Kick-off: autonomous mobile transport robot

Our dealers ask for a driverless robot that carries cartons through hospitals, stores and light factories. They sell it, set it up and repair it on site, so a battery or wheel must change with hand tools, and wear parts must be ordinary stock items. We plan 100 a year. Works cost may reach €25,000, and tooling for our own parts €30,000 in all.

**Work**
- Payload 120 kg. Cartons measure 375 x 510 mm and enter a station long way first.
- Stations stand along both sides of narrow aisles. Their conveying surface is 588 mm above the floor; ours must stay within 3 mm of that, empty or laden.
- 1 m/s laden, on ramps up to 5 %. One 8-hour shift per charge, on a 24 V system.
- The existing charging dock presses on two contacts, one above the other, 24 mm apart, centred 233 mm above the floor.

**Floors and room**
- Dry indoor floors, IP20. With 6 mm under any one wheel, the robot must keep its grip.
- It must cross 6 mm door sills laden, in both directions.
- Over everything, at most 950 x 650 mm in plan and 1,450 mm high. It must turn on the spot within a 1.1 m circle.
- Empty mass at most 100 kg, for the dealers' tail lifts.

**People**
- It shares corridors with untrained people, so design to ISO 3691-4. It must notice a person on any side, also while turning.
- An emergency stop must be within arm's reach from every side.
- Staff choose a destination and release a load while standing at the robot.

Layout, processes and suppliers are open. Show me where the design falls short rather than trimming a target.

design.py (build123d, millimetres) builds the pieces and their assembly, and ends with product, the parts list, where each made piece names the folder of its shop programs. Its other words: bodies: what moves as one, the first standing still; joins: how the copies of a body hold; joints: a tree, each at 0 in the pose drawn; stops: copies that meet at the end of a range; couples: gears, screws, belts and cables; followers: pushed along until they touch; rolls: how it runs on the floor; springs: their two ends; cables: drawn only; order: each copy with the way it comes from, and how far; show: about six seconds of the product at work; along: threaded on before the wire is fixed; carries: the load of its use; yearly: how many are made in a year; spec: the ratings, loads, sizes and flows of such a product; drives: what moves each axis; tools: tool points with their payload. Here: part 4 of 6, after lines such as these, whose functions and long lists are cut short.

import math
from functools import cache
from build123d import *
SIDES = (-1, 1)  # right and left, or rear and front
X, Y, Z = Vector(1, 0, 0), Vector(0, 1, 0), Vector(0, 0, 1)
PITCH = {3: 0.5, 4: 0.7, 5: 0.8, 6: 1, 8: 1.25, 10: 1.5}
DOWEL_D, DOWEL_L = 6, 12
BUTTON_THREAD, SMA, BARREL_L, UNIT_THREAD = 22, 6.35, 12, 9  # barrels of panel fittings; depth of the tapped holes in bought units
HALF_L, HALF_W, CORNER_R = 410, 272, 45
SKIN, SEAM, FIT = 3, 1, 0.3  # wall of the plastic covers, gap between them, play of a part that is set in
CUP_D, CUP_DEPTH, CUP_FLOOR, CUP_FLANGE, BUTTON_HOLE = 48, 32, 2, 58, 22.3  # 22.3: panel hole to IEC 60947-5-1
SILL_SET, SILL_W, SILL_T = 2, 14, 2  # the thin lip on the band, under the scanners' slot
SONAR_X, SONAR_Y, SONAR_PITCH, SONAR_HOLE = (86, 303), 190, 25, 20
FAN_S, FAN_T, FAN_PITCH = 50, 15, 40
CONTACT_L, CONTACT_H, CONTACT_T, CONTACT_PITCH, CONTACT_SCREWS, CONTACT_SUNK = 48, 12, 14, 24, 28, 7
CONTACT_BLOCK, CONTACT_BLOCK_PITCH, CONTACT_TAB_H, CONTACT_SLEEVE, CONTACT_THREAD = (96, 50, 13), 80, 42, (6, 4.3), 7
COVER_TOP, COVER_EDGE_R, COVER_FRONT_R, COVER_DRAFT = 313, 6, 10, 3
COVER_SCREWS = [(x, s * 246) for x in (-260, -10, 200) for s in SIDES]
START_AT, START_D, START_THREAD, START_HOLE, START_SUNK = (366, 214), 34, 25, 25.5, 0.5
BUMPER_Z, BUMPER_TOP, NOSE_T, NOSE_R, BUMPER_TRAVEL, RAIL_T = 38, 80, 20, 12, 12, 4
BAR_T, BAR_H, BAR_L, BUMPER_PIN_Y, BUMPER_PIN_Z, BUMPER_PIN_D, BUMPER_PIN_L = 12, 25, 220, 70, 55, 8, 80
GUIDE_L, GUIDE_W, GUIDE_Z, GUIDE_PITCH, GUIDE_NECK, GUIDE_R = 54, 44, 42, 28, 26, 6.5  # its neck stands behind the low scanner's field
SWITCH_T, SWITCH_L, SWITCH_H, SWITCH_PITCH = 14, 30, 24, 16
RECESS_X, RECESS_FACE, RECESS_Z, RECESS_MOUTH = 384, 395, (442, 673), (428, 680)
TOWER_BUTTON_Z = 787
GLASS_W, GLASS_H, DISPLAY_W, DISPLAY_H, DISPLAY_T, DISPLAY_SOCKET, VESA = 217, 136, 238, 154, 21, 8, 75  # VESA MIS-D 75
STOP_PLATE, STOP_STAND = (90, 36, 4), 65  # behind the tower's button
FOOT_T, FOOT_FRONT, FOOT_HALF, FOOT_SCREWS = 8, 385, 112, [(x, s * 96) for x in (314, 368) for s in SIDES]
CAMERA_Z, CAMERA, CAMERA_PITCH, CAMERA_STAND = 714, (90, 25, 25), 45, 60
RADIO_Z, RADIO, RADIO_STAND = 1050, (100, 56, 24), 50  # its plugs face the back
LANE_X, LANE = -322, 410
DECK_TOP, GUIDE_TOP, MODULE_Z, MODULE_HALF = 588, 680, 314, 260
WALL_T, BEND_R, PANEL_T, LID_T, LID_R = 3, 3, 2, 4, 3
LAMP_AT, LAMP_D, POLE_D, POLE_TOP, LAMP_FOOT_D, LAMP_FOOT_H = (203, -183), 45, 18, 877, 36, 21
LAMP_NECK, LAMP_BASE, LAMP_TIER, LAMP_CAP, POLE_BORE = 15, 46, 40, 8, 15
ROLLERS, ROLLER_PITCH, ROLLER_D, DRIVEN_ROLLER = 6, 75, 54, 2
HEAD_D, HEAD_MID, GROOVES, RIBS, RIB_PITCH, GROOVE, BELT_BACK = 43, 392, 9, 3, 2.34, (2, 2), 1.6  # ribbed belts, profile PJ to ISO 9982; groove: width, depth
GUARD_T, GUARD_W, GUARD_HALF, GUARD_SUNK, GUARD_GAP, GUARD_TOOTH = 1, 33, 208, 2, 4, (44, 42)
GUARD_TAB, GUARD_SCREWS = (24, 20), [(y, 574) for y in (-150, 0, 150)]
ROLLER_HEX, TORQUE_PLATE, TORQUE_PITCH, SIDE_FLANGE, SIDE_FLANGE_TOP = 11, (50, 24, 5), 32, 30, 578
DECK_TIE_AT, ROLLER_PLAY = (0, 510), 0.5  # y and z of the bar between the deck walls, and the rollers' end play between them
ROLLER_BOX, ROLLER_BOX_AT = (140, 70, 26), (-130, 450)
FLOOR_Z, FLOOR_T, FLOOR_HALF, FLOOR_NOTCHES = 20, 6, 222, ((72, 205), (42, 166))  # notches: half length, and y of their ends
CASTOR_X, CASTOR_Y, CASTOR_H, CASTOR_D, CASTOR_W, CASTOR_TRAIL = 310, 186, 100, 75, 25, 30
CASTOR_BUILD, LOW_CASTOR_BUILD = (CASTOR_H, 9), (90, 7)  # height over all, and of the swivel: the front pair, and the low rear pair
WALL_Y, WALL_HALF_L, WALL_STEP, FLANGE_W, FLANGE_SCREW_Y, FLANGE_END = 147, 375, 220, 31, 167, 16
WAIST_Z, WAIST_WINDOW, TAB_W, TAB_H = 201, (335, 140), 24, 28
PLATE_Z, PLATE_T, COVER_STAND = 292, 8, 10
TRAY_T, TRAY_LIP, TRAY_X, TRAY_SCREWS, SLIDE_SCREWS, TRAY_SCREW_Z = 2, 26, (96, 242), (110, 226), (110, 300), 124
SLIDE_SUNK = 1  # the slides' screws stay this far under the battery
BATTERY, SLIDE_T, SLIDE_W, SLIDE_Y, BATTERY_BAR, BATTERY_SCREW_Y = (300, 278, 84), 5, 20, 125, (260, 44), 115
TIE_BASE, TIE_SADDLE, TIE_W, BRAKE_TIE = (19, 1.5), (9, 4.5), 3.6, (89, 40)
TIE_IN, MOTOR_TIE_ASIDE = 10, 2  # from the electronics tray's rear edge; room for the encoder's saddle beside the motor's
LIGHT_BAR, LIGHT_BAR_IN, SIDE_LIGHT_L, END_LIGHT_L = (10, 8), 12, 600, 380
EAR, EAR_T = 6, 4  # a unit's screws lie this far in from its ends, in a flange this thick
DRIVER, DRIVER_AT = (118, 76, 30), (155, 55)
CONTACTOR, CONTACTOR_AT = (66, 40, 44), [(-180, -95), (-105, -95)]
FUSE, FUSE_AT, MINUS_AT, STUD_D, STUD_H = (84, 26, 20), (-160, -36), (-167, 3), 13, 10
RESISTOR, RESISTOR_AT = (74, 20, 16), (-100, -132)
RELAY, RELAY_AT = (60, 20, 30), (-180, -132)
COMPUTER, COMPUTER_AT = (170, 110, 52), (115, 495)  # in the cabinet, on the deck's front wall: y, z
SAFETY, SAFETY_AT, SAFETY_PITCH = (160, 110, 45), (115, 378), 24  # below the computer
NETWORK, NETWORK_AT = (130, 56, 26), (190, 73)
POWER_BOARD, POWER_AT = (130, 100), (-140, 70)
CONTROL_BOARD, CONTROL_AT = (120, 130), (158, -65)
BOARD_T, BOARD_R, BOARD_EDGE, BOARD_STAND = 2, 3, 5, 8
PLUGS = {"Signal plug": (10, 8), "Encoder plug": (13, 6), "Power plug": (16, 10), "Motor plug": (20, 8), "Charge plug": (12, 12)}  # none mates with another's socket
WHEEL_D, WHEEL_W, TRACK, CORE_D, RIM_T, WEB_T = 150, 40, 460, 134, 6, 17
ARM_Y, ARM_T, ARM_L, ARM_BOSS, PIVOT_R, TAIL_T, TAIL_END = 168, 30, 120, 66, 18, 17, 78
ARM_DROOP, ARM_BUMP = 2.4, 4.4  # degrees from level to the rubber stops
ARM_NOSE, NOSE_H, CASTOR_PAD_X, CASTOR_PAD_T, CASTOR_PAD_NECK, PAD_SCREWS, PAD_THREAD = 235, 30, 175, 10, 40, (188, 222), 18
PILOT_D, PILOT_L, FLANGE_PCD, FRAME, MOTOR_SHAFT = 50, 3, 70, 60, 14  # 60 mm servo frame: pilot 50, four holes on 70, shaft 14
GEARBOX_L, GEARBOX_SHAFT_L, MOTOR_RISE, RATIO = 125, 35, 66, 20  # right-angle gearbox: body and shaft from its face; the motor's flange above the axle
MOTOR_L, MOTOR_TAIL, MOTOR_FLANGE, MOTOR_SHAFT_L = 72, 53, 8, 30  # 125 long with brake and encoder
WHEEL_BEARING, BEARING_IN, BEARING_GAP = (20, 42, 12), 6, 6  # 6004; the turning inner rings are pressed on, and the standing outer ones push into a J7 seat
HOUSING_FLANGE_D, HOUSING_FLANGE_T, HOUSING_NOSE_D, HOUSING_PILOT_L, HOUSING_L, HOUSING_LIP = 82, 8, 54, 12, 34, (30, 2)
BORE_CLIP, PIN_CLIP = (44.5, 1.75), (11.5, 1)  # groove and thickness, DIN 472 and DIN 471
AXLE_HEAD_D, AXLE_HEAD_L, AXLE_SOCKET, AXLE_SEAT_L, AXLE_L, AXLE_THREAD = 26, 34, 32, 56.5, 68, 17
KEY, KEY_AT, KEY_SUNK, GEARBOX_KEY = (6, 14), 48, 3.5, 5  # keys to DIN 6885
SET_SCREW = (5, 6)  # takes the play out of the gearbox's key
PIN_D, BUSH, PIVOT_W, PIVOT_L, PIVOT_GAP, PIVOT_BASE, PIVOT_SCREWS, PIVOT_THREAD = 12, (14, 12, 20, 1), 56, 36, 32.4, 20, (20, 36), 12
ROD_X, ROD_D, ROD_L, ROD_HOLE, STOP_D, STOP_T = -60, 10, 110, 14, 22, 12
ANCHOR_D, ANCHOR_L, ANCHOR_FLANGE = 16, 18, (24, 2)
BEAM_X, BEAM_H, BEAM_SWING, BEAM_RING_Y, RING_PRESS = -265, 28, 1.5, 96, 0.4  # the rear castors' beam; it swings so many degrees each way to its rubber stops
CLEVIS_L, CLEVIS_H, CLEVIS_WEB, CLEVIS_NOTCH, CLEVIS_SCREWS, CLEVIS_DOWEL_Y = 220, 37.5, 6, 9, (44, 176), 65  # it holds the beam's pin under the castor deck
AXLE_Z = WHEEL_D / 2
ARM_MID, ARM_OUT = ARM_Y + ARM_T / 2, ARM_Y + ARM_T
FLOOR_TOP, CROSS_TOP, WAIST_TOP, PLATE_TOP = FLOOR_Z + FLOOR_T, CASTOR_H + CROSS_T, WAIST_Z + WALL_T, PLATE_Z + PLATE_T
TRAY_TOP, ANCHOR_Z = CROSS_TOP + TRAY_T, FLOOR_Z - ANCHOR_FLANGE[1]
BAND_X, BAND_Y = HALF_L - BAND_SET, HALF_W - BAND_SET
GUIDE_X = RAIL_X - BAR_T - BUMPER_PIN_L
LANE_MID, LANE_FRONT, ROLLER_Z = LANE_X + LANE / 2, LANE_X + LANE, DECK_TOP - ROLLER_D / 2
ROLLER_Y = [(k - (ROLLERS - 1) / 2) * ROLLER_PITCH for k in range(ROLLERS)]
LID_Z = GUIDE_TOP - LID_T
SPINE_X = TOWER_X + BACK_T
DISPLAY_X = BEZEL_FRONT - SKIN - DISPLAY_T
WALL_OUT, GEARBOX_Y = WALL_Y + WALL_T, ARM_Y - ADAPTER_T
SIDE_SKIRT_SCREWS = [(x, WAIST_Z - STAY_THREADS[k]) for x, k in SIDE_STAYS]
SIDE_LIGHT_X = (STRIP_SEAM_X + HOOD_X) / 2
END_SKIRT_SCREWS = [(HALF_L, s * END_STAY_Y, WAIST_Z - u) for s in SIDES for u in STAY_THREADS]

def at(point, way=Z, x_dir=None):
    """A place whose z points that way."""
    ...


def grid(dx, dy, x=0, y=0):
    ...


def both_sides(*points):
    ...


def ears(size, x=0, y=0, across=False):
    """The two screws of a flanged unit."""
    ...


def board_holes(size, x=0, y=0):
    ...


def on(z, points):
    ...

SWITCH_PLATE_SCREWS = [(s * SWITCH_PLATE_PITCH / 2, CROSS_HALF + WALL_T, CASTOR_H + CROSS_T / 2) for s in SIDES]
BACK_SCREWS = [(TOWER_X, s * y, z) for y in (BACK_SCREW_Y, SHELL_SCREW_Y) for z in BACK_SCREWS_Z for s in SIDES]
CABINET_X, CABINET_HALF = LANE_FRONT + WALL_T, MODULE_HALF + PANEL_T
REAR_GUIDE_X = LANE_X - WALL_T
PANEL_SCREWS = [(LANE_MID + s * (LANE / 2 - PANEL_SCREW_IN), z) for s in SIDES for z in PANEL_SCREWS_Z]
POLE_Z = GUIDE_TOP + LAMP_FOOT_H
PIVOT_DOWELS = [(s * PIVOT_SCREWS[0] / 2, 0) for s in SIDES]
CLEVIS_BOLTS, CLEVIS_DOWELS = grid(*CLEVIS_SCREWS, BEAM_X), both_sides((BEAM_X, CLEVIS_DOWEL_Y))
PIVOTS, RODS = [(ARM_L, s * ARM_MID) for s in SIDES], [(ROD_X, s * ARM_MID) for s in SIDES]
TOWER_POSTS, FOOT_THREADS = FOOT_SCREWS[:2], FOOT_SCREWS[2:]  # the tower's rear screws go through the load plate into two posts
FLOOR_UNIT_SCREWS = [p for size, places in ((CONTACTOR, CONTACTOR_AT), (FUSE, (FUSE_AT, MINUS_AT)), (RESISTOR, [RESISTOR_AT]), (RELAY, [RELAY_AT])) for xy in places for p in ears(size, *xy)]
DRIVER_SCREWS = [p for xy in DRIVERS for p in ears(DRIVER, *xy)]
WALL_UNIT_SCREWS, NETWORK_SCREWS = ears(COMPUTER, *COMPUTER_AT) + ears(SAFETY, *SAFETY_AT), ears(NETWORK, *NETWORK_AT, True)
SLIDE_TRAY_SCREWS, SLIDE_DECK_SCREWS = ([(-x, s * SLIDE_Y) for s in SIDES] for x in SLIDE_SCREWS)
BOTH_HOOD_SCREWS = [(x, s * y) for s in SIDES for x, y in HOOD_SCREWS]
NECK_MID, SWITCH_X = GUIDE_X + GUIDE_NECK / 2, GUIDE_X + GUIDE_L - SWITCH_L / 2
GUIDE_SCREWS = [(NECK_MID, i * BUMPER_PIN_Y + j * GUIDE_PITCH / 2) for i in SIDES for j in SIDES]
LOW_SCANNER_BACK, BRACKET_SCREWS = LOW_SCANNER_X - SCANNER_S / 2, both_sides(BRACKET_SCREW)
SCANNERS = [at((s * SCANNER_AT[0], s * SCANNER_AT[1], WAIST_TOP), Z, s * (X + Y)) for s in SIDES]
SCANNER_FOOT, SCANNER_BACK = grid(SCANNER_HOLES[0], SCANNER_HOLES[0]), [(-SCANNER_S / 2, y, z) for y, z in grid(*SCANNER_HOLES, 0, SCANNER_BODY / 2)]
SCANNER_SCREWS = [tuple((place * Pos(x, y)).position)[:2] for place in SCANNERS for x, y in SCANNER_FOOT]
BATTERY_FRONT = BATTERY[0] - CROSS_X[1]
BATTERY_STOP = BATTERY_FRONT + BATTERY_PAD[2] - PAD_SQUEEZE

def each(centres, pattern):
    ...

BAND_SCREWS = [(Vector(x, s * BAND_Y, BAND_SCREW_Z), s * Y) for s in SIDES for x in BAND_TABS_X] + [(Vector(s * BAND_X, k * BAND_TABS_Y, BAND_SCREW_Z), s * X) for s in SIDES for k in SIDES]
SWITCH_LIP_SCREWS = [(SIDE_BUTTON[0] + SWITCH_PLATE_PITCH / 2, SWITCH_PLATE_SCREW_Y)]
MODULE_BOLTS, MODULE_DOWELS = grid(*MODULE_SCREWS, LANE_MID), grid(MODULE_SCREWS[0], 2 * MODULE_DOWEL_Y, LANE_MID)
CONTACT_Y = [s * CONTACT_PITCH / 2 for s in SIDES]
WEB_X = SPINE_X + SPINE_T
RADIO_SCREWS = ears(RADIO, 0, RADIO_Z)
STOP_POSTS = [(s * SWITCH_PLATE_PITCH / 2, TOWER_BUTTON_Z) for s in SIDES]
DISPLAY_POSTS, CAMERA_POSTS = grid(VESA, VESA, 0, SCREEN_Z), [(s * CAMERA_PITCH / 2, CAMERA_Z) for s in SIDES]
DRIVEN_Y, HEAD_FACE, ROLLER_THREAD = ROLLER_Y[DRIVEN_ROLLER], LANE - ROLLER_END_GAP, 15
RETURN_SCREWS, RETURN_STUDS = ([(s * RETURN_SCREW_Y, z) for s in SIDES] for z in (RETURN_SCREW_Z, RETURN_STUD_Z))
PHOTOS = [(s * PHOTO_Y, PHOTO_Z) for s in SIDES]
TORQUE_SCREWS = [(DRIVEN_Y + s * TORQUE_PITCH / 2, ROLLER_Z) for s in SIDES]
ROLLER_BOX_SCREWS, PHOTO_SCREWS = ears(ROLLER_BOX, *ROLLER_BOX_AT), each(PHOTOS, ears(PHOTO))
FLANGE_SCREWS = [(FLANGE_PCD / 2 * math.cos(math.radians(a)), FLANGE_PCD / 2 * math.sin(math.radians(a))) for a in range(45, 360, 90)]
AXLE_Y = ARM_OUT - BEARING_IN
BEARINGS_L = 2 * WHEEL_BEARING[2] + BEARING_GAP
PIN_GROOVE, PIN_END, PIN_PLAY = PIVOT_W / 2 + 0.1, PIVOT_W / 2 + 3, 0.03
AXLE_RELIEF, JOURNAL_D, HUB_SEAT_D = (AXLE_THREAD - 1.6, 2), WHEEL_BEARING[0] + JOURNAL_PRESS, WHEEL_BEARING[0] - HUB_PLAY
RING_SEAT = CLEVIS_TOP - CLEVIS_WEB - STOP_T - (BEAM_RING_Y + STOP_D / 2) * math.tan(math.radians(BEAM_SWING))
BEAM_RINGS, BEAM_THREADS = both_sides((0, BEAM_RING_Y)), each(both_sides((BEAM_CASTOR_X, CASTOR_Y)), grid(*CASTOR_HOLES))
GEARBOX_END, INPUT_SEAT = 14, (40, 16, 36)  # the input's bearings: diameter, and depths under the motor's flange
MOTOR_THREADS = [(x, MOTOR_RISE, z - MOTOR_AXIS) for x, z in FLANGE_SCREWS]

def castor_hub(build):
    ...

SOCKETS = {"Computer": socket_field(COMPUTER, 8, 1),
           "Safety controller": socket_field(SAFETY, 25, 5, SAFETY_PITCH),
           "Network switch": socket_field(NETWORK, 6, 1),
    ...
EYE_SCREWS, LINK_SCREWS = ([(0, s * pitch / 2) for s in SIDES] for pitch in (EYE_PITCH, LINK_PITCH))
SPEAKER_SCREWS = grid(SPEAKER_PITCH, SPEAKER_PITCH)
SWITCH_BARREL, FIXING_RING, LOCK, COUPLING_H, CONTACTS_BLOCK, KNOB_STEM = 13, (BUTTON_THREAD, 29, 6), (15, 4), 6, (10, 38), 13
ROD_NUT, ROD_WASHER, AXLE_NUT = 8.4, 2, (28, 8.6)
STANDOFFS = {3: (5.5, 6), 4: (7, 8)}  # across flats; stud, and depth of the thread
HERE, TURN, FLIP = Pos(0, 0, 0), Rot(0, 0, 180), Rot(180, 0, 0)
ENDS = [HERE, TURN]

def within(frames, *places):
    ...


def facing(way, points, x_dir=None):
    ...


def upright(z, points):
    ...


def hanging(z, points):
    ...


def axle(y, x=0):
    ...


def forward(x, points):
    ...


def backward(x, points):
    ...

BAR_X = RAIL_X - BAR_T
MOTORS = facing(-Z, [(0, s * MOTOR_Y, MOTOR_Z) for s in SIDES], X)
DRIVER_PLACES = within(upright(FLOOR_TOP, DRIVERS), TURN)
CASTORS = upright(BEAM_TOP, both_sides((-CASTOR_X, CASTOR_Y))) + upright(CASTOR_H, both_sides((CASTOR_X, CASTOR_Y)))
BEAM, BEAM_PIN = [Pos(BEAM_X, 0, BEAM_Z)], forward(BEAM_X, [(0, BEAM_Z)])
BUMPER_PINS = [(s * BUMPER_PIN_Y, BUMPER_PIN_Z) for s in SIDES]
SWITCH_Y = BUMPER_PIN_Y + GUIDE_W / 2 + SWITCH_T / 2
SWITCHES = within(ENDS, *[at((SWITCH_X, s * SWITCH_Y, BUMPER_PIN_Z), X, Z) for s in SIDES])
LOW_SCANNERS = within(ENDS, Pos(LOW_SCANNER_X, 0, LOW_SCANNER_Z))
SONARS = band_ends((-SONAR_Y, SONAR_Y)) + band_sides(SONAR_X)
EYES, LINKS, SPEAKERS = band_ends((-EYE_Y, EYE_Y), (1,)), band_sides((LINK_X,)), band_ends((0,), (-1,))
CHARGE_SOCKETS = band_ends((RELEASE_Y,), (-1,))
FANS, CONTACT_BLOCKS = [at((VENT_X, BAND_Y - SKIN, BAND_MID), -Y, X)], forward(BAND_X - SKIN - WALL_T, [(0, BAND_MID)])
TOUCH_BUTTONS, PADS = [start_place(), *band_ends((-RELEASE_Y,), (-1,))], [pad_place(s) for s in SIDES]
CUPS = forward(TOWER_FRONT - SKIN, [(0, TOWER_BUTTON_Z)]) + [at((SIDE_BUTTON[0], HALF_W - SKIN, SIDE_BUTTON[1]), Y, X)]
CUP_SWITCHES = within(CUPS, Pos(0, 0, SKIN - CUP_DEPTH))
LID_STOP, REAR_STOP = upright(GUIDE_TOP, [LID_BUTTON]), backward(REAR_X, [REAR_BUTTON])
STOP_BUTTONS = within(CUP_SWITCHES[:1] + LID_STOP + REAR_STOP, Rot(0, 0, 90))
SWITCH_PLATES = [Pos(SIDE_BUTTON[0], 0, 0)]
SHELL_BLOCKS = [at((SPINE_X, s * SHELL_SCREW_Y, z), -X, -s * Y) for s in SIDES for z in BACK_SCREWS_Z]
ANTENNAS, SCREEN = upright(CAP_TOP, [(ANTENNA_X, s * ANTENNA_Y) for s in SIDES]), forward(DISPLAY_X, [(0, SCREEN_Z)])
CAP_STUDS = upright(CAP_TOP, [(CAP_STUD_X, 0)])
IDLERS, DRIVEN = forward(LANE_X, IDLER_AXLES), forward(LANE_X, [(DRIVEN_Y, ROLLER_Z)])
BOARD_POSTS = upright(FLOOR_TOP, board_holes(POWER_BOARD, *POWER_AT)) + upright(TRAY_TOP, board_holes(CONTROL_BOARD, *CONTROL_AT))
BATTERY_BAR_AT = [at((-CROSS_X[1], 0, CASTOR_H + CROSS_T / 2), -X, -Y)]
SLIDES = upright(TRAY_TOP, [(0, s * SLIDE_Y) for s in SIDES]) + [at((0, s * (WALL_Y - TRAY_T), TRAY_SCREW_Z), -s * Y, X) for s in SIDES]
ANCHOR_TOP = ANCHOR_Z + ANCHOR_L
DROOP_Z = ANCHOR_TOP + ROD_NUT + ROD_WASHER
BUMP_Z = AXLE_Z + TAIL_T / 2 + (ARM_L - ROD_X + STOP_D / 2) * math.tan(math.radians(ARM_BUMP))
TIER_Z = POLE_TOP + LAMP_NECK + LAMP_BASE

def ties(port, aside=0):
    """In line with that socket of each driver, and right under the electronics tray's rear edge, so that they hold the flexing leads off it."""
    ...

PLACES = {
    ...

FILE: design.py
    # drives and suspension
    "Swing arm": [at((0, s * ARM_MID + ARM_T / 2, AXLE_Z), -Y, X) for s in SIDES],
    "Castor pad": [at((CASTOR_X, s * CASTOR_Y, CASTOR_H + CASTOR_PAD_T / 2), -s * Z, X) for s in SIDES],
    "Pad screw": upright(CASTOR_H + CASTOR_PAD_T, [(x, s * ARM_MID) for s in SIDES for x in PAD_SCREWS]),
    "Pivot bush": within(axle(ARM_Y, ARM_L), FLIP, Pos(0, 0, ARM_T)),
    "Pivot block": upright(FLOOR_TOP, PIVOTS),
    "Pivot pin": axle(ARM_MID, ARM_L),
    "Pin circlip": within(within(axle(ARM_MID, ARM_L), FLIP, HERE), Pos(0, 0, PIN_GROOVE + 0.05)),
    "Pivot dowel": upright(FLOOR_Z, each(PIVOTS, PIVOT_DOWELS)),
    "Pivot screw": hanging(FLOOR_Z, each(PIVOTS, grid(*PIVOT_SCREWS))),
    "Bearing housing": axle(ARM_OUT),
    "Housing screw": within(axle(ARM_OUT), *upright(HOUSING_FLANGE_T, FLANGE_SCREWS)),
    "Shaft seal": within(axle(ARM_OUT + HOUSING_L - HOUSING_LIP[1]), FLIP),
    **dict.fromkeys(("Wheel bearing inner", "Wheel bearing outer"), within(axle(AXLE_Y), HERE, Pos(0, 0, BEARINGS_L - WHEEL_BEARING[2]))),
    "Bearing spacer": axle(AXLE_Y + WHEEL_BEARING[2]),
    "Bore circlip": axle(AXLE_Y - BORE_CLIP[1]),
    "Wheel axle": axle(AXLE_Y),
    "Set screw": within(axle(ARM_MID), at((0, MOTOR_SHAFT / 2 + SET_SCREW[1], 0), Y)),
    "Seal sleeve": axle(AXLE_Y + BEARINGS_L),
    "Wheel key": within(axle(AXLE_Y), at((WHEEL_BEARING[0] / 2 - KEY_SUNK, 0, KEY_AT), X, Z)),
    **dict.fromkeys(("Wheel core", "Wheel tread"), axle(TRACK / 2)),
    "Axle nut": axle((TRACK + WHEEL_W) / 2),
    **dict.fromkeys(("Gearbox adapter", "Gearbox output"), axle(GEARBOX_Y)),
    "Gearbox housing": [at((0, s * GEARBOX_Y, AXLE_Z), s * Y, -s * X) for s in SIDES],
    **dict.fromkeys(("Gearbox input", "Motor stator", "Motor rotor", "Motor brake", "Motor encoder", "Motor cover"), MOTORS),
    "Motor screw": within(MOTORS, *hanging(-MOTOR_FLANGE, FLANGE_SCREWS)),
    "Rod anchor": upright(ANCHOR_Z, RODS),
    "Rocker rod": upright(ANCHOR_Z + ROD_L, RODS),
    "Rod nut": upright(ANCHOR_TOP, RODS),
    "Rod washer": upright(ANCHOR_TOP + ROD_NUT, RODS) + upright(BUMP_Z + STOP_T, RODS),
    "Droop ring": upright(DROOP_Z, RODS),
    "Bump ring": upright(BUMP_Z, RODS),
    "Rocker nut": upright(BUMP_Z + STOP_T + ROD_WASHER, RODS),
    **dict.fromkeys(("Castor beam", "Beam clevis"), BEAM),
    "Beam bush": within(within(BEAM_PIN, FLIP, HERE), Pos(0, 0, ARM_T / 2)),
    "Beam ring": within(BEAM, *upright(RING_SEAT, BEAM_RINGS)),
    "Beam pin": BEAM_PIN,
    "Beam circlip": within(within(BEAM_PIN, FLIP, HERE), Pos(0, 0, PIN_GROOVE + 0.05)),
    "Clevis dowel": upright(CROSS_TOP - DOWEL_L, CLEVIS_DOWELS),
    "Clevis screw": hanging(CASTOR_H - CLEVIS_H, CLEVIS_BOLTS),
    # bumpers
    "Bumper rail": ENDS,
    "Bumper nose": ENDS,
    "Bumper shelf": within(within(ENDS, Pos(0, 0, BUMPER_TOP - RAIL_T / 2)), HERE, FLIP),
    "Bumper bar": within(ENDS, at((BAR_X, 0, BUMPER_PIN_Z), X, Z)),
    "Bumper guide": within(ENDS, *[Pos(GUIDE_X, y, z) for y, z in BUMPER_PINS]),
    "Bumper pin": within(ENDS, *backward(BAR_X, BUMPER_PINS)),
    "Bumper spring": within(ENDS, *forward(GUIDE_X + GUIDE_L, BUMPER_PINS)),
    "Guide screw": within(ENDS, *hanging(GUIDE_Z, GUIDE_SCREWS)),
    "Bumper switch": SWITCHES,
    "Switch plunger": SWITCHES,
    "Switch screw": within(ENDS, *[at((SWITCH_X + k * SWITCH_PITCH / 2, s * (SWITCH_Y + SWITCH_T / 2), BUMPER_PIN_Z), s * Y) for s in SIDES for k in SIDES]),
    # electrics in the base
    "Motor driver": DRIVER_PLACES,
    "Driver screw": hanging(FLOOR_Z, DRIVER_SCREWS),
    "Contactor": upright(FLOOR_TOP, CONTACTOR_AT),
    "Main fuse": upright(FLOOR_TOP, [FUSE_AT]),
    "Minus block": upright(FLOOR_TOP, [MINUS_AT]),
    "Precharge resistor": upright(FLOOR_TOP, [RESISTOR_AT]),
    "Precharge relay": upright(FLOOR_TOP, [RELAY_AT]),
    "Floor unit screw": upright(FLOOR_TOP + EAR_T, FLOOR_UNIT_SCREWS),
    "Power board": upright(FLOOR_TOP + BOARD_STAND, [POWER_AT]),
    "Controller board": upright(TRAY_TOP + BOARD_STAND, [CONTROL_AT]),
    "Board standoff": BOARD_POSTS,
    "Board screw": within(BOARD_POSTS, Pos(0, 0, BOARD_STAND + BOARD_T)),
    "Board nut": hanging(CROSS_TOP, board_holes(CONTROL_BOARD, *CONTROL_AT)),
    "Tray screw": [at((x, s * WALL_OUT, TRAY_SCREW_Z), s * Y) for s in SIDES for x in TRAY_SCREWS],
    "Lip nut": [at((x, s * (WALL_Y - TRAY_T), TRAY_SCREW_Z), -s * Y) for s in SIDES for x in TRAY_SCREWS],
    "Motor cable tie": ties("motor", MOTOR_TIE_ASIDE),
    "Encoder cable tie": ties("encoder"),
    "Brake cable tie": facing(-Z, on(PLATE_Z, both_sides(BRAKE_TIE)), X),
    "Network switch": facing(Z, on(TRAY_TOP, [NETWORK_AT]), Y),
    "Network screw": upright(TRAY_TOP + EAR_T, NETWORK_SCREWS),
    "Tray nut": hanging(CROSS_TOP, NETWORK_SCREWS + SLIDE_TRAY_SCREWS),
    "Battery slide": SLIDES,
    "Slide screw": within(SLIDES, *[Pos(-x, 0, SLIDE_T - SLIDE_SUNK) for x in SLIDE_SCREWS]),
    "Battery pad": backward(BATTERY_STOP, [(0, TRAY_SCREW_Z)]),
    "Battery": [at((BATTERY_FRONT, 0, TRAY_TOP + SLIDE_T + BATTERY[2] / 2), -X, Z)],
    "Battery bar": BATTERY_BAR_AT,
    "Battery screw": within(BATTERY_BAR_AT, *[Pos(s * BATTERY_SCREW_Y, 0, WALL_T) for s in SIDES]),
    **dict.fromkeys(("Scanner body", "Scanner head"), SCANNERS),
    "Scanner screw": hanging(WAIST_Z, SCANNER_SCREWS),
    **dict.fromkeys(("Low scanner body", "Low scanner head"), LOW_SCANNERS),
    "Low scanner screw": within(LOW_SCANNERS, *facing(-X, [(x - WALL_T, y, z) for x, y, z in SCANNER_BACK])),
    "Scanner bracket": ENDS,
    "Bracket screw": within(ENDS, *hanging(CASTOR_H - WALL_T, BRACKET_SCREWS)),
    # sensor band
    "Rear band": [TURN],
    "Side band": [Pos(0, s * (BAND_Y - SKIN / 2), 0) for s in SIDES],
    "Rear sill": [TURN],
    "Side sill": [Pos(0, s * (HALF_W - SILL_SET - SILL_W / 2), 0) for s in SIDES],
    "Band screw": [at(point, out) for point, out in BAND_SCREWS],
    "Sonar": SONARS,
    "Sonar sleeve": within(SONARS, *[Pos(s * SONAR_PITCH / 2, 0, 0) for s in SIDES]),
    "Band camera": EYES,
    "Band camera screw": within(EYES, *upright(0, EYE_SCREWS)),
    "Station link": LINKS,
    "Link screw": within(LINKS, *upright(0, LINK_SCREWS)),
    "Speaker": SPEAKERS,
    "Speaker screw": within(SPEAKERS, *upright(0, SPEAKER_SCREWS)),
    "Fan frame": FANS,
    "Fan rotor": FANS,
    "Fan screw": within(FANS, *hanging(-SKIN, grid(FAN_PITCH, FAN_PITCH))),
    "Fan nut": within(FANS, *upright(FAN_T, grid(FAN_PITCH, FAN_PITCH))),
    "Contact block": CONTACT_BLOCKS,
    "Charging contact": within(CONTACT_BLOCKS, *[Pos(0, y, -CONTACT_SUNK) for y in CONTACT_Y]),
    "Contact sleeve": within(CONTACT_BLOCKS, *hanging(-CONTACT_SUNK, grid(CONTACT_SCREWS, CONTACT_PITCH))),
    "Contact screw": within(CONTACT_BLOCKS, *hanging(-CONTACT_BLOCK[2], grid(CONTACT_SCREWS, CONTACT_PITCH))),
    "Contact block screw": within(CONTACT_BLOCKS, *upright(WALL_T, [(s * CONTACT_BLOCK_PITCH / 2, 0) for s in SIDES])),
    "Touch button": TOUCH_BUTTONS,
    "Touch button nut": within(TOUCH_BUTTONS, Pos(0, 0, -SKIN) * FLIP),
    "Charge socket": CHARGE_SOCKETS,
    "Charge socket nut": within(CHARGE_SOCKETS, Pos(0, 0, -SKIN) * FLIP),
    # base covers
    "Right skirt": [at((0, -HALF_W, 0), -Y, X)],
    "Left skirt": [at((0, HALF_W, 0), Y, -X)],
    "End skirt": ENDS,
    "End skirt screw": within(ENDS, *facing(X, END_SKIRT_SCREWS)),

    "Skirt screw": [at((x, s * HALF_W, z), s * Y) for s in SIDES for x, z in SIDE_SKIRT_SCREWS],
    "Switch plate": SWITCH_PLATES,
    "Switch plate screw": within(SWITCH_PLATES, *facing(Y, SWITCH_PLATE_SCREWS)) + upright(WAIST_TOP, SWITCH_LIP_SCREWS),
    "Switch plate nut": hanging(WAIST_Z - WALL_T, SWITCH_LIP_SCREWS),
    "Button cup": CUPS,
    **dict.fromkeys(("Stop body", "Stop head", "Stop contacts"), STOP_BUTTONS),
    **dict.fromkeys(("Isolator body", "Isolator knob", "Isolator contacts"), CUP_SWITCHES[1:]),
    "Switch nut": [seat * Pos(0, 0, -t) * FLIP for seat, t in zip(CUP_SWITCHES + LID_STOP + REAR_STOP, (CUP_FLOOR + STOP_PLATE[2], CUP_FLOOR + WALL_T, LID_T, PANEL_T))],
    "Rear strip": [TURN],
    "Side strip": [Pos(0, s * (HALF_W - SKIN / 2), 0) for s in SIDES],
    "Side light bar": [at((SIDE_LIGHT_X, s * (HALF_W - LIGHT_BAR_IN), PLATE_Z), Z, -s * X) for s in SIDES],
    "End light bar": within(ENDS, at((HALF_L - LIGHT_BAR_IN, 0, PLATE_Z), Z, Y)),
    "Hood insert": hanging(PLATE_TOP, BOTH_HOOD_SCREWS),
    "Hood screw": hanging(PLATE_Z, BOTH_HOOD_SCREWS),
    "Cover standoff": upright(PLATE_TOP, COVER_SCREWS),
    "Cover screw": upright(COVER_TOP, COVER_SCREWS),
    # tower
    "Foot screw": upright(PLATE_TOP + FOOT_T, FOOT_THREADS),
    "Tower post screw": upright(PLATE_TOP + FOOT_T, TOWER_POSTS),
    "Button plate": forward(WEB_X + STOP_STAND, [(0, TOWER_BUTTON_Z)]),
    "Button standoff": backward(WEB_X + STOP_STAND, STOP_POSTS),
    "Button screw": backward(SPINE_X, STOP_POSTS),
    "Shell block": SHELL_BLOCKS,
    "Shell insert": SHELL_BLOCKS,
    "Back screw": facing(-X, BACK_SCREWS),
    "Camera pane": forward(RECESS_FACE, [(0, CAMERA_Z)]),
    "Depth camera": forward(WEB_X + CAMERA_STAND, [(0, CAMERA_Z)]),
    "Camera standoff": backward(WEB_X + CAMERA_STAND, CAMERA_POSTS),
    "Camera screw": backward(SPINE_X, CAMERA_POSTS),
    **dict.fromkeys(("Display", "Display glass", "Screen bezel"), SCREEN),
    "Display standoff": backward(DISPLAY_X, DISPLAY_POSTS),
    "Display screw": backward(SPINE_X, DISPLAY_POSTS),
    "Radio": backward(WEB_X + RADIO_STAND + UNIT_THREAD, [(0, RADIO_Z)]),
    "Radio standoff": backward(WEB_X + RADIO_STAND, RADIO_SCREWS),
    "Radio screw": backward(SPINE_X, RADIO_SCREWS),
    "Antenna": ANTENNAS,
    "Cap stud": CAP_STUDS,
    "Antenna nut": within(ANTENNAS + CAP_STUDS, Pos(0, 0, -SKIN) * FLIP),
    "Key pad": PADS,
    "Key face": PADS,
    "Key pad nut": within(PADS, Pos(0, 0, -SKIN) * FLIP),
    # roller deck and cabinet
    "Module dowel": upright(PLATE_Z, MODULE_DOWELS),
    "Module screw": upright(PLATE_TOP + WALL_T, MODULE_BOLTS),
    "Panel nut": [at((x, s * (MODULE_HALF - WALL_T), z), -s * Y) for x, z in PANEL_SCREWS for s in SIDES],
    "Panel screw": [at((x, s * CABINET_HALF, z), s * Y) for s in SIDES for x, z in PANEL_SCREWS],
    **dict.fromkeys(("Idler roller", "Idler axle"), IDLERS),
    "Rear axle screw": backward(REAR_GUIDE_X, [(DRIVEN_Y, ROLLER_Z)]),
    "Deck tie": forward(LANE_X, [DECK_TIE_AT]),
    "Deck tie screw": backward(REAR_GUIDE_X, [DECK_TIE_AT]) + forward(CABINET_X, [DECK_TIE_AT]),
    "Motor roller": DRIVEN,
    "Motor roller stator": DRIVEN,
    "Torque plate": within(DRIVEN, Pos(0, 0, LANE + WALL_T)),
    "Torque screw": forward(CABINET_X + TORQUE_PLATE[2], TORQUE_SCREWS),
    "Torque nut": backward(LANE_FRONT, TORQUE_SCREWS),
    "Ribbed belt": [at((LANE_X + HEAD_MID + SIDES[k % 2] * (RIBS + 1) * RIB_PITCH / 2, y + ROLLER_PITCH / 2, ROLLER_Z), X, Y) for k, y in enumerate(ROLLER_Y[:-1])],
    "Guard screw": forward(CABINET_X, GUARD_SCREWS),
    "Guard nut": backward(LANE_FRONT - GUARD_T, GUARD_SCREWS),
    "Computer": forward(CABINET_X, [COMPUTER_AT]),
    "Safety controller": forward(CABINET_X, [SAFETY_AT]),
    "Wall unit screw": forward(CABINET_X + EAR_T, WALL_UNIT_SCREWS),
    "Wall unit nut": backward(LANE_FRONT, WALL_UNIT_SCREWS),
    "Roller controller": forward(CABINET_X, [ROLLER_BOX_AT]),
    "Photo sensor": forward(CABINET_X, PHOTOS),
    "Controller screw": forward(CABINET_X + EAR_T, ROLLER_BOX_SCREWS),
    "Photo sensor screw": forward(CABINET_X + WALL_T, PHOTO_SCREWS),
    "Cabinet": [Pos(CABINET_X, 0, 0)],
    "Cabinet lid": [Pos(CABINET_X, 0, LID_Z)],
    "Rear guide": [Pos(REAR_GUIDE_X, 0, 0) * TURN],
    "Guide lid": [Pos(REAR_GUIDE_X, 0, LID_Z) * TURN],
    "Return nut": forward(CABINET_X + PANEL_T, RETURN_SCREWS) + backward(REAR_GUIDE_X - PANEL_T, RETURN_SCREWS),
    "Return screw": backward(LANE_FRONT, RETURN_SCREWS) + forward(LANE_X, RETURN_SCREWS),
    "Keyhole stud": backward(REAR_GUIDE_X, RETURN_STUDS) + forward(CABINET_X, RETURN_STUDS),
    "Lamp foot": upright(GUIDE_TOP, [LAMP_AT]),
    "Lamp nut": hanging(LID_Z, [LAMP_AT]),
    "Lamp pole": upright(POLE_Z, [LAMP_AT]),
    "Lamp base": upright(POLE_TOP, [LAMP_AT]),
    **{name: upright(TIER_Z + k * LAMP_TIER, [LAMP_AT]) for k, name in enumerate(("Green tier", "Amber tier", "Red tier", "Lamp cap"))},
    "Carton": [Pos(LANE_MID, 0, DECK_TOP)],
}
for name in PLUGS:
    PLACES[name] = [frame * Pos(point) for unit in SOCKETS for frame in PLACES[unit] for kind, point in SOCKETS[unit].values() if kind == name]


# ======== Parts list
def made(material, finish, folder=None, **more):
    return {"material": material, "finish": finish, **({"folder": folder} if folder else {}), **more}


def bought(name, finish, material, grams, *threads, **more):
    return {"bought": name, "finish": finish, "material": material, "grams": grams, **({"threads": list(threads)} if threads else {}), **more}


def thread(male, d, pitch, z0, z1, x=0, y=0):
    return {"male": male, "d": d, "pitch": pitch, "from": [x, y, z0], "to": [x, y, z1]}


def tapped(d, points, z0, z1):
    return [thread(False, d, PITCH[d], z0, z1, *p) for p in points]


def tapped_across(d, points, way, depth):
    return [{"male": False, "d": d, "pitch": PITCH[d], "from": list(p), "to": list(Vector(p) + way * depth)} for p in points]


def barrel(d, pitch):
    return thread(True, d, pitch, 0, -BARREL_L)


def lock_nut(d, pitch, flats, height, grams):
    return bought(f"hex lock nut M{d}x{pitch}, {flats} across flats, {height} high", "nickel", "brass", grams, thread(False, d, pitch, 0, height))


def standoff(d, length):
    flats, stud = STANDOFFS[d]
    return bought(f"brass hexagon spacer with stud, M{d} x {length}", "brass", "brass", round(0.007 * flats ** 2 * length, 1),
                  thread(True, d, PITCH[d], 0, -stud), thread(False, d, PITCH[d], length, length - stud))


PLATE, SHEET, PROFILE, ACETAL = "aluminium 6061-T6", "aluminium 5052-H32", "aluminium 6063-T6", "acetal (POM)"
WHITE, BLACK, GREY = "#f2efe6 paint", "#1b1b1b paint", "#a9a79c paint"
BARE, DARK, OPAL = "aluminium", "#1b1b1b plastic", "#b4f0bc plastic"
PANEL_NUT, TOUCH_NUT, ANTENNA_NUT = (BUTTON_THREAD, 26, 2.5), (START_THREAD, 30, 3.5), (SMA, 8, 2)

MADE = {
    **dict.fromkeys(("Floor plate", "Castor deck", "Front deck", "Load plate", "Post", "Long post", "Gearbox adapter", "Swing arm", "Castor pad", "Pivot block", "Bearing housing", "Wheel core",
                     "Castor beam", "Beam clevis", "Tower foot", "Button plate", "Deck tie"), made(PLATE, BARE)),
    **dict.fromkeys(("Chassis wall", "Right chassis wall", "Skirt stay", "Switch plate", "Battery bar", "Scanner bracket", "Rear deck wall", "Front deck wall", "Drip pan"), made(SHEET, BARE)),
    **dict.fromkeys(("Waist frame", "Slot liner"), made(SHEET, BLACK)),
    **dict.fromkeys(("Cabinet", "Cabinet lid", "Rear guide", "Guide lid", "Bumper rail", "Bumper shelf"), made(SHEET, WHITE)),
    **dict.fromkeys(("Right panel", "Left panel"), made(SHEET, GREY)),
    "Bumper bar": made(PLATE, WHITE),
    "Tower spine": made(PROFILE, BARE),
    **dict.fromkeys(("Electronics tray", "Battery tray", "Belt guard"), made("steel DC01", "zinc steel")),
    **dict.fromkeys(("Torque plate", "Rod anchor"), made("mild steel S235", "zinc steel")),
    **dict.fromkeys(("Wheel axle", "Pivot pin", "Seal sleeve", "Bearing spacer"), made("steel C45", "bright steel")),
    "Beam pin": made("steel C45", "bright steel", "pivot_pin"),
    "Bumper spring": made("spring steel", "blackened steel"),
    **dict.fromkeys(("Battery slide", "Bumper guide", "Contact block"), made(ACETAL, "black plastic")),
    "Charging contact": made("copper", "gold"),
    "Wheel tread": made("TPU", "#3a3a3a plastic"),
    "Bumper nose": made("rubber EPDM", "#8f8a78 rubber"),
    **dict.fromkeys(("Droop ring", "Bump ring", "Beam ring"), made("rubber NR", "black rubber", "stop_ring")),
    **dict.fromkeys(("Right skirt", "Left skirt", "End skirt", "Tower shell", "Tower back", "Upper back"), made("ABS", WHITE)),
    **dict.fromkeys(("Front band", "Rear band", "Side band", "Front sill", "Rear sill", "Side sill", "Top cover"), made("ABS", DARK)),
    "Shell block": made("ABS", "white plastic", "cover_block"),
    **dict.fromkeys(("Front strip", "Rear strip", "Side strip"), made("acrylic", OPAL)),
    "Camera pane": made("acrylic", "clear"),
    **dict.fromkeys(("Right hood", "Left hood", "Foot trim", "Screen niche", "Front insert", "Tower cap", "Button cup"), made("PA12", BLACK)),
    "Screen bezel": made("PA12", "#33302c paint"),
    **dict.fromkeys(("Power board", "Controller board"), made("FR4", "green")),
}

# Screws that clamp metal to metal go in with medium threadlocker; the axle, rocker and fan nuts lock themselves.
# Screws that pass a plastic cover, case or guide go in dry, with a nylon patch on the thread (DIN 267-28).
SCREWS = {
    "Floor screw": "ISO10642 M6x16", "Deck screw": "ISO10642 M6x16", "Pivot screw": "ISO10642 M6x16", "Post foot screw": "ISO10642 M6x20",
    **dict.fromkeys(("Radio screw", "Camera screw", "Display screw", "Button screw", "Scanner screw"), "ISO10642 M4x10"),
    **dict.fromkeys(("Driver screw", "Slide screw", "Contact block screw"), "ISO10642 M4x12"),
    **dict.fromkeys(("Skirt screw", "End skirt screw", "Return screw"), "ISO10642 M3x8"),
    "Housing screw": "ISO4762 M5x65", "Motor screw": "ISO4762 M5x20", "Guide screw": "ISO4762 M5x65", "Clevis screw": "ISO4762 M5x45", "Foot screw": "ISO4762 M8x16", "Tower post screw": "ISO4762 M8x30", "Pad screw": "ISO4762 M8x25",
    "Post head screw": "ISO7380 M8x20", "Module screw": "ISO7380 M8x12", "Rear axle screw": "ISO7380 M8x16", "Deck tie screw": "ISO7380 M8x16",
    **dict.fromkeys(("Waist screw", "Torque screw", "Bracket screw"), "ISO7380 M5x10"),
    **dict.fromkeys(("Liner screw", "Cover screw", "Panel screw", "Network screw", "Tray screw", "Stay screw", "Pan screw"), "ISO7380 M4x8"),
    **dict.fromkeys(("Floor unit screw", "Back screw", "Wall unit screw", "Low scanner screw", "Switch plate screw"), "ISO7380 M4x10"),
    **dict.fromkeys(("Battery screw", "Contact screw"), "ISO7380 M4x12"),
    "Hood screw": "ISO7380 M4x14", "Fan screw": "ISO7380 M4x25",
    **dict.fromkeys(("Band screw", "Band camera screw", "Link screw", "Speaker screw", "Controller screw"), "ISO7380 M3x8"),
    **dict.fromkeys(("Board screw", "Photo sensor screw", "Guard screw"), "ISO7380 M3x6"),
    "Switch screw": "ISO7380 M3x20",
}
SCREW_FINISH = {**dict.fromkeys(("Band screw", "Panel screw", "Return screw", "Back screw", "Contact screw"), "zinc steel"), "Skirt screw": WHITE, "End skirt screw": WHITE}
STANDARD = {
    "Wall nut": "CLINCH M6", "Waist nut": "CLINCH M5", "Torque nut": "CLINCH M5", "Hood insert": "INSERT M4x6", "Shell insert": "INSERT M4x6",
    **dict.fromkeys(("Panel nut", "Tray nut", "Lip nut", "Slide nut", "Skirt nut", "Switch plate nut", "Wall unit nut"), "CLINCH M4"),
    **dict.fromkeys(("Board nut", "Return nut", "Guard nut"), "CLINCH M3"),
    "Pivot dowel": "ISO2338 6x12", "Module dowel": "ISO2338 6x12", "Clevis dowel": "ISO2338 6x12", "Rocker rod": f"ROD M10x{ROD_L}", "Rod nut": "ISO4032 M10", "Rod washer": "ISO7089 M10", "Rocker nut": "ISO7040 M10",
    "Set screw": "ISO4026 M5x6", "Fan nut": "ISO10511 M4", "Wheel bearing inner": "BEARING 6004", "Wheel bearing outer": "BEARING 6004",
}

GEARBOX = f"right-angle planetary gearbox {RATIO}:1, two stages, 60 mm frame, 125 long, 30 N m, keyed shaft 14 x 35 and keyed input bore 14"
MOTOR = "brushless servo motor 24 V 200 W, 3000 rpm, 0.64 N m, 60 mm frame, 125 long, with 0.64 N m spring brake 24 V 7 W on a lead of its own and 1000 line safety sin/cos encoder, IP54"
MOTOR_ROLLER = "brushless motor roller 24 V 40 W, 54 x 410, polyurethane lagging, with gearbox, Hall sensors and a 5 N m spring brake, 2 N m, 43 mm head for ribbed belts"
IDLER = "conveyor roller 54 x 410, lagged steel tube on ball bearings, 43 mm head for ribbed belts, sprung 11 mm hexagon axle, 500 N"
CASTOR = "swivel castor, top plate 77 x 67, 75 x 25 polyurethane, 75 kg"
LOW_CASTOR = "low-build swivel castor, 90 high, top plate 77 x 67, 75 x 25 polyurethane, 75 kg"
SCANNER = "safety laser scanner 24 V 6 W, 80 x 80 x 86, 275 degrees, 3 m switched fields, two OSSD outputs, scans to 25 m by Ethernet"
STOP_BUTTON = "emergency stop button 22 mm, 40 mm head, key release, 2 NC"
ISOLATOR = "rotary battery isolator 22 mm, 63 A 48 V DC, two detents"
LIMIT_SWITCH = "plunger limit switch 24 V 3 A, 2 NC, trips at 1.5 mm, 13 mm travel"
STACK_LIGHT = "LED stack light 12 V 3 W, 45 mm, three tiers, on pole and foot"
DISPLAY = "touch display 10.1 inch, 12 V 6 W, open frame, VESA 75"
KEY_PAD = "lit touch key 12 V, 66 x 46, on a 22 mm barrel"
FAN = "axial fan 50 x 50 x 15, 12 V 1.2 W, 21 m3/h"
BOUGHT = {
    "Gearbox housing": bought(GEARBOX, BARE, "aluminium", 1050, *tapped(5, FLANGE_SCREWS, 0, -GEARBOX_END), *tapped_across(5, MOTOR_THREADS, -Y, GEARBOX_END)),
    "Gearbox output": bought(GEARBOX, "bright steel", "steel", 600),
    "Gearbox input": bought(GEARBOX, "bright steel", "steel", 250),
    "Motor stator": bought(MOTOR, BLACK, "steel", 840),
    "Motor rotor": bought(MOTOR, "bright steel", "steel", 320),
    "Motor brake": bought(MOTOR, "blackened steel", "steel", 320),
    "Motor encoder": bought(MOTOR, "black plastic", "PBT-GF30", 25),
    "Motor cover": bought(MOTOR, BLACK, "aluminium", 95),
    "Motor roller": bought(MOTOR_ROLLER, "grey plastic", "steel", 1000),
    "Motor roller stator": bought(MOTOR_ROLLER, "bright steel", "steel", 1300, *tapped(8, [(0, 0)], 0, ROLLER_THREAD)),
    "Idler roller": bought(IDLER, "grey plastic", "steel", 850),
    "Idler axle": bought(IDLER, "zinc steel", "steel", 400),
    "Ribbed belt": bought("elastic ribbed belt 3 PJ 286, endless", "black rubber", "rubber", 5),
    "Keyhole stud": bought("self-clinching keyhole stud, neck 4 x 2.3, head 8, for a 5.4 hole", "bright steel", "stainless steel", 1.4),
    "Castor plate": bought(CASTOR, "zinc steel", "zinc steel", 153),
    "Castor fork": bought(CASTOR, "zinc steel", "zinc steel", 194),
    "Castor wheel": bought(CASTOR, "grey plastic", "polyurethane on nylon", 87),
    "Low castor plate": bought(LOW_CASTOR, "zinc steel", "zinc steel", 145),
    "Low castor fork": bought(LOW_CASTOR, "zinc steel", "zinc steel", 172),
    "Low castor wheel": bought(LOW_CASTOR, "grey plastic", "polyurethane on nylon", 87),
    "Castor screw": bought("hex flange bolt M6 x 10, class 8.8, zinc plated, DIN 6921", "zinc steel", "steel, class 8.8", 7.1, thread(True, 6, 1, -2, -10)),
    "Pivot bush": bought("flanged plain bush 12 x 14 x 12, flange 20, plastic", "dark grey plastic", "filled pa6 with solid lubricant", 1),
    "Beam bush": bought("flanged composite bush 12 x 14 x 12, flange 20", "tin-plated steel", "mild steel strip with sintered bronze and PTFE lining", 4.9),
    "Shaft seal": bought("rotary shaft seal 25 x 35 x 7, type A, nbr", "black rubber", "rubber", 8),
    "Bore circlip": bought("bore circlip DIN 472 42 x 1.75, groove 44.5 x 1.85", "blackened steel", "spring steel", 5.4, flexible=True),
    **dict.fromkeys(("Pin circlip", "Beam circlip"), bought("shaft circlip DIN 471 12 x 1, groove 11.5 x 1.1", "blackened steel", "spring steel", 0.5, flexible=True)),
    "Wheel key": bought("parallel key DIN6885 A 6 x 6 x 14, steel C45", "bright steel", "steel C45", 3.6),
    "Axle nut": bought("self-locking slotted nut GUK M17x1", "zinc steel", "steel", 22, thread(False, AXLE_THREAD, 1, 0, AXLE_NUT[1])),
    "Bumper pin": bought("shoulder screw 8 x 80, M6, ISO 7379, 12.9", "blackened steel", "alloy steel 12.9", 39, thread(True, 6, 1, -2.6, -11)),
    "Bumper switch": bought(LIMIT_SWITCH, "black plastic", "PBT-GF30", 25),
    "Switch plunger": bought(LIMIT_SWITCH, "bright steel", "steel", 4),
    "Battery": bought("lithium battery pack 24 V 60 Ah, with protection, thermistor, CAN management and two fused one-way charge ports that wake it when flat", "#24405e plastic", "PC-ABS", 12000),
    "Charge socket": bought("panel charge socket 24 V 15 A, three poles, 25 mm barrel", "black plastic", "PA6", 18, barrel(START_THREAD, 1.5)),
    "Main fuse": bought("fuse holder with 50 A 58 V bolt-down fuse", "black plastic", "PA6", 70),
    "Minus block": bought("two-stud bus bar 100 A", "black plastic", "PA6", 70),
    "Precharge resistor": bought("aluminium-housed resistor 22 ohm 50 W", BARE, "aluminium", 35),
    "Precharge relay": bought("relay with force-guided contacts, 6 A 30 V DC, coil 24 V 0.7 W with diode", "grey plastic", "PA6", 45),
    "Contactor": bought("DC contactor 50 A, coil 24 V 3 W with diode, mirror contact", "black plastic", "PA6", 160),
    "Motor driver": bought("servo driver 24 V, 15 A rated, 30 A peak, separate logic supply, CAN, safe torque off, encoder passed through", "black paint", "aluminium", 300, *tapped(4, ears(DRIVER), 0, UNIT_THREAD)),
    "Computer": bought("fanless navigation computer 12 V 20 W", "dark grey paint", "aluminium", 1100),
    "Safety controller": bought("safety controller 24 V 6 W, 16 two-channel inputs, two encoder inputs for safe speed, 8 two-pole safe outputs of 2 A, passes the scans on by Ethernet", "yellow plastic", "PC", 450),
    "Network switch": bought("Ethernet switch 24 V 3 W, five ports, one of them powered", "dark grey paint", "steel", 240),
    "Radio": bought("wireless bridge 4 W, powered by Ethernet", "dark grey paint", "aluminium", 140, *tapped(4, ears(RADIO), 0, UNIT_THREAD)),
    "Roller controller": bought("motor roller controller 24 V 4 A, CAN, safe torque off, brake output, two sensor inputs", "blue plastic", "PC", 160),
    "Photo sensor": bought("photo sensor 24 V with background suppression, set to 380 mm", "black plastic", "PBT", 20),
    **dict.fromkeys(("Scanner body", "Low scanner body"), bought(SCANNER, "black paint", "aluminium", 450, *tapped(4, SCANNER_FOOT, 0, UNIT_THREAD), *tapped_across(4, SCANNER_BACK, X, UNIT_THREAD))),
    **dict.fromkeys(("Scanner head", "Low scanner head"), bought(SCANNER, "#2a1515 plastic", "PC", 150)),
    "Sonar": bought("ultrasonic range sensor 12 V 0.2 W, two transducers, RS-485", "#55534e plastic", "ABS", 18),
    "Sonar sleeve": bought("decoupling sleeve for a 16 mm ultrasonic transducer, in a 20 mm hole of a 3 mm panel", "black rubber", "rubber", 1),
    "Wall grommet": bought("push-in rubber cable bush for a 40 mm hole in a 3 mm panel, bore 33", "black rubber", "rubber", 4.5),
    "Charge grommet": bought("push-in rubber cable bush for a 22 mm hole in a 3 mm panel, bore 16", "black rubber", "rubber", 2),
    **dict.fromkeys(("Motor cable tie", "Encoder cable tie", "Brake cable tie"), bought("cable tie 3.6 mm on a self-adhesive saddle 19 x 19", "white plastic", "PA6", 1.2)),
    "Battery pad": bought("self-adhesive sponge rubber strip 16 x 3, 200 long", "black rubber", "foam", 1.5),
    "Contact sleeve": bought("brass spacer sleeve 6 x 4.3, 6 long", "brass", "brass", 0.7),
    "Band camera": bought("USB camera module 5 V 1 W", "black plastic", "ABS", 25, *tapped(3, EYE_SCREWS, -SKIN, -SKIN - UNIT_THREAD)),
    "Station link": bought("infrared docking link 12 V 0.5 W, RS-485", "#3a1c1c plastic", "PC", 30, *tapped(3, LINK_SCREWS, -SKIN, -SKIN - UNIT_THREAD)),
    "Speaker": bought("enclosed loudspeaker 8 ohm 3 W", "black plastic", "ABS", 50, *tapped(3, SPEAKER_SCREWS, -SKIN, -SKIN - UNIT_THREAD)),
    "Fan frame": bought(FAN, "black plastic", "PBT", 19),
    "Fan rotor": bought(FAN, "dark grey plastic", "PBT", 13),
    "Side light bar": bought("RGB LED bar 12 V 4 W, 600 long, self-adhesive", "#40ff70 plastic", "PC", 50),
    "End light bar": bought("RGB LED bar 12 V 2.5 W, 380 long, self-adhesive", "#40ff70 plastic", "PC", 32),
    "Touch button": bought("piezo push button 24 V, 25 mm", "white plastic", "aluminium", 20, barrel(START_THREAD, 1.5)),
    **dict.fromkeys(("Touch button nut", "Charge socket nut"), lock_nut(START_THREAD, 1.5, *TOUCH_NUT[1:], 8)),
    "Stop body": bought(STOP_BUTTON, "black plastic", "PA6", 14, barrel(BUTTON_THREAD, 1.5)),
    "Stop head": bought(STOP_BUTTON, "#a81c20 plastic", "PA6", 26),
    "Stop contacts": bought(STOP_BUTTON, "grey plastic", "PA6", 28),
    "Isolator body": bought(ISOLATOR, "black plastic", "PA6", 14, barrel(BUTTON_THREAD, 1.5)),
    "Isolator knob": bought(ISOLATOR, "black plastic", "PA6", 12),
    "Isolator contacts": bought(ISOLATOR, "grey plastic", "PA6", 70),
    "Switch nut": bought("fixing ring M22x1.5 of a panel switch, 29 x 6", "grey plastic", "PA6", 2, thread(False, BUTTON_THREAD, 1.5, 0, FIXING_RING[2])),
    **dict.fromkeys(("Key pad nut", "Lamp nut"), lock_nut(BUTTON_THREAD, 1, *PANEL_NUT[1:], 4.7)),
    "Display": bought(DISPLAY, "black paint", "steel", 650, *tapped(4, grid(VESA, VESA), 0, UNIT_THREAD)),
    "Display glass": bought(DISPLAY, "#4a403c plastic", "glass", 145),
    "Depth camera": bought("stereo depth camera, USB 5 V 3 W", "#3c3c3c paint", "aluminium", 75, *tapped(4, [(y, 0) for y, _ in CAMERA_POSTS], 0, UNIT_THREAD)),
    "Key pad": bought(KEY_PAD, "white plastic", "PC", 18, barrel(BUTTON_THREAD, 1)),
    "Key face": bought(KEY_PAD, "black plastic", "PC", 3),
    "Antenna": bought("rod antenna 2.4 and 5 GHz, SMA bulkhead", "black plastic", "TPE", 18, barrel(SMA, 0.706)),
    "Cap stud": bought("blanking stud 1/4-36 for a spare SMA hole", "nickel", "brass", 6, barrel(SMA, 0.706)),
    "Antenna nut": bought("SMA bulkhead nut 1/4-36", "gold", "brass", 0.4, thread(False, SMA, 0.706, 0, ANTENNA_NUT[2])),
    "Lamp foot": bought(STACK_LIGHT, BARE, "aluminium", 38, barrel(BUTTON_THREAD, 1)),
    "Lamp pole": bought(STACK_LIGHT, BARE, "aluminium", 37),
    "Lamp base": bought(STACK_LIGHT, "#c9c2a8 plastic", "ABS", 60),
    "Green tier": bought(STACK_LIGHT, "#19d24a plastic", "PC", 35),
    "Amber tier": bought(STACK_LIGHT, "#d88a12 plastic", "PC", 35),
    "Red tier": bought(STACK_LIGHT, "#c8281e plastic", "PC", 35),
    "Lamp cap": bought(STACK_LIGHT, "#c9c2a8 plastic", "ABS", 10),
    "Board standoff": standoff(3, BOARD_STAND),
    "Cover standoff": standoff(4, COVER_STAND),
    "Camera standoff": standoff(4, CAMERA_STAND),
    "Radio standoff": standoff(4, RADIO_STAND),
    "Button standoff": standoff(4, STOP_STAND),
    "Display standoff": standoff(4, DISPLAY_X - WEB_X),
    "Signal plug": bought("keyed signal plug, 8 poles of 5 A, coded by pins for its socket", "black plastic", "PA6", 3),
    "Encoder plug": bought("keyed and screened encoder plug, 8 poles", "blue plastic", "PA6", 3),
    "Power plug": bought("keyed power plug, 2 poles of 50 A", "red plastic", "PA6", 9),
    "Motor plug": bought("keyed motor plug, 3 poles of 30 A", "orange plastic", "PA6", 8),
    "Charge plug": bought("keyed charge plug, 2 poles of 30 A", "yellow plastic", "PA6", 7),
    "Carton": bought("carton of goods", "#b9a58c paint", "card", 3000, prop=True),
}
PIECES = {**{name: {"folder": name.lower().replace(" ", "_"), **entry} for name, entry in MADE.items()}, **BOUGHT,
          **{name: {"bought": size, **({"finish": SCREW_FINISH[name]} if name in SCREW_FINISH else {})} for name, size in (SCREWS | STANDARD).items()}}
PIECES["Rod anchor"]["threads"] = tapped(ROD_D, [(0, 0)], ANCHOR_L, 0)
PIECES["Wheel axle"]["threads"] = [thread(True, AXLE_THREAD, 1, AXLE_SEAT_L + AXLE_RELIEF[1], AXLE_L)]


def every(*names):
    return [f"{name}-{k + 1}" for name in names for k in range(len(PLACES.get(name, [HERE])))]


def share(k, count, *names):
    """The copies of these pieces in the k-th of count like assemblies."""
    return [copy for name in names for i, copy in enumerate(every(name)) if i * count // len(every(name)) == k]


def pairs(many, few, how):
    """Joins each copy in a list to its own in a list as long or shorter."""
    many, few = (every(side) if isinstance(side, str) else side for side in (many, few))
    return [[copy, few[k * len(few) // len(many)], how] for k, copy in enumerate(many)]


def plugs(*units):
    """Each plug on these units, and the unit that it sits in."""
    found = []
    for name in PLUGS:
        hosts = [(unit, copy) for unit in SOCKETS for copy in every(unit) for kind, _ in SOCKETS[unit].values() if kind == name]
        found += [(plug, copy) for plug, (unit, copy) in zip(every(name), hosts) if unit in units]
    return found


# ======== What moves
HANDS, BUMPERS = ("right", "left"), ("front bumper", "rear bumper")
CASTOR_NAMES = [f"{end} {hand} castor" for end in ("rear", "front") for hand in HANDS]
CASTOR_PLATES, CASTOR_FORKS, CASTOR_WHEELS = (every(f"Low castor {part}", f"Castor {part}") for part in ("plate", "fork", "wheel"))
ROLLER_NAMES = [f"roller {k + 1}" for k in range(ROLLERS)]
MOTOR_JOINT = ROLLER_NAMES[DRIVEN_ROLLER]
IDLER_NAMES = [name for name in ROLLER_NAMES if name != MOTOR_JOINT]
PULLEYS = every("Idler roller")[:DRIVEN_ROLLER] + every("Motor roller") + every("Idler roller")[DRIVEN_ROLLER:]
CARTON_RUN = 220
bodies, joints, stops, couples, followers, springs, drives = {"base": []}, [], [], [], [], [], []


def numbers(vector):
    return [round(c, 3) + 0.0 for c in vector]


def moves(name, kind, carrier, copies, point, axis, **more):
    bodies[name] = copies
    joints.append({"name": name, "type": kind, "on": carrier, "moves": name, "at": numbers(point), "axis": numbers(axis), **more})


for k, (s, hand) in enumerate(zip(SIDES, HANDS)):
    arm, wheel, rotor, n = f"{hand} arm", f"{hand} wheel", f"{hand} rotor", k + 1
    rocker = share(k, 2, "Swing arm", "Pivot bush", "Castor pad", "Pad screw", "Bearing housing", "Housing screw", "Shaft seal", "Wheel bearing outer", "Bore circlip", "Gearbox adapter", "Gearbox housing",
                   "Motor stator", "Motor brake", "Motor encoder", "Motor cover", "Motor screw", "Castor plate") + share(k + 2, 4, "Castor screw")
    moves(arm, "hinge", "base", rocker, (*PIVOTS[k], AXLE_Z), Y, range=[-ARM_DROOP, ARM_BUMP], holds_by="load")  # the floor sets it
    moves(wheel, "hinge", arm, share(k, 2, "Wheel axle", "Set screw", "Wheel bearing inner", "Bearing spacer", "Seal sleeve", "Wheel key", "Wheel core", "Wheel tread", "Axle nut", "Gearbox output"), (0, s * TRACK / 2, AXLE_Z), Y)
    moves(rotor, "hinge", arm, share(k, 2, "Motor rotor", "Gearbox input"), MOTORS[k].position, Z)
    stops += [{"joint": arm, "at": ARM_BUMP, "between": [f"Swing arm-{n}", f"Bump ring-{n}"]}, {"joint": arm, "at": -ARM_DROOP, "between": [f"Swing arm-{n}", f"Droop ring-{n}"]}]
    couples.append({"follows": rotor, "drive": wheel, "ratio": RATIO, "between": [f"Gearbox input-{n}", f"Gearbox output-{n}"], "unit": True})
    drives.append({"joint": wheel, "by": [f"Motor stator-{n}", f"Motor rotor-{n}"], "rated": 11.5, "peak": 23, "speed": 900, "brake": True})
moves("castor beam", "hinge", "base", every("Castor beam", "Beam bush", "Beam ring", "Low castor plate") + share(0, 2, "Castor screw"), BEAM[0].position, X,
      range=[-BEAM_SWING, BEAM_SWING], holds_by="load")  # the floor sets it
stops += [{"joint": "castor beam", "at": s * BEAM_SWING, "between": [ring, "Beam clevis-1"]} for s, ring in zip(SIDES, every("Beam ring"))]
for k, name in enumerate(CASTOR_NAMES):
    carrier, build = (f"{HANDS[k % 2]} arm", CASTOR_BUILD) if "front" in name else ("castor beam", LOW_CASTOR_BUILD)
    moves(name, "hinge", carrier, [CASTOR_FORKS[k]], CASTORS[k].position, Z)
    moves(f"{name} wheel", "hinge", name, [CASTOR_WHEELS[k]], CASTORS[k].position + castor_hub(build), Y)

for k, (name, end) in enumerate(zip(BUMPERS, (1, -1))):
    moves(name, "slide", "base", share(k, 2, "Bumper rail", "Bumper nose", "Bumper shelf", "Bumper bar", "Bumper pin"), (end * BAR_X, 0, BUMPER_PIN_Z), -end * X, range=[0, BUMPER_TRAVEL])
    stops += [{"joint": name, "at": 0, "between": [f"Bumper pin-{2 * k + 1}", f"Bumper guide-{2 * k + 1}"]}, {"joint": name, "at": BUMPER_TRAVEL, "between": [f"Bumper shelf-{2 * k + 1}", f"Bumper guide-{2 * k + 2}"]}]
    for i in (2 * k, 2 * k + 1):
        moves(f"bumper switch {i + 1}", "slide", "base", [f"Switch plunger-{i + 1}"], SWITCHES[i].position, -end * X, range=[0, BUMPER_TRAVEL + 0.5])
        followers.append({"joint": f"bumper switch {i + 1}", "between": [f"Switch plunger-{i + 1}", f"Bumper bar-{k + 1}"], "toward": -1})
        springs.append({"copy": f"Bumper spring-{i + 1}", "from": ["base", numbers(PLACES["Bumper spring"][i].position)], "to": [name, numbers(PLACES["Bumper pin"][i].position)]})
for k, name in enumerate(IDLER_NAMES):
    moves(name, "hinge", "base", [f"Idler roller-{k + 1}"], IDLERS[k].position, -X)
moves(MOTOR_JOINT, "hinge", "base", every("Motor roller"), DRIVEN[0].position, -X)
drives.append({"joint": MOTOR_JOINT, "by": ["Motor roller stator-1", "Motor roller-1"], "rated": 2, "peak": 4, "speed": 850, "brake": True})
for k in (*range(DRIVEN_ROLLER - 1, -1, -1), *range(DRIVEN_ROLLER + 1, ROLLERS)):
    nearer = k + 1 if k < DRIVEN_ROLLER else k - 1
    couples.append({"follows": ROLLER_NAMES[k], "drive": ROLLER_NAMES[nearer], "between": [PULLEYS[k], PULLEYS[nearer]], "belt": f"Ribbed belt-{min(k, nearer) + 1}"})
# the carton only lies on the rollers, which run it off to either side by friction
moves("carton", "slide", "base", every("Carton"), (LANE_MID, 0, DECK_TOP), Y, range=[-CARTON_RUN, 0], loose=True)
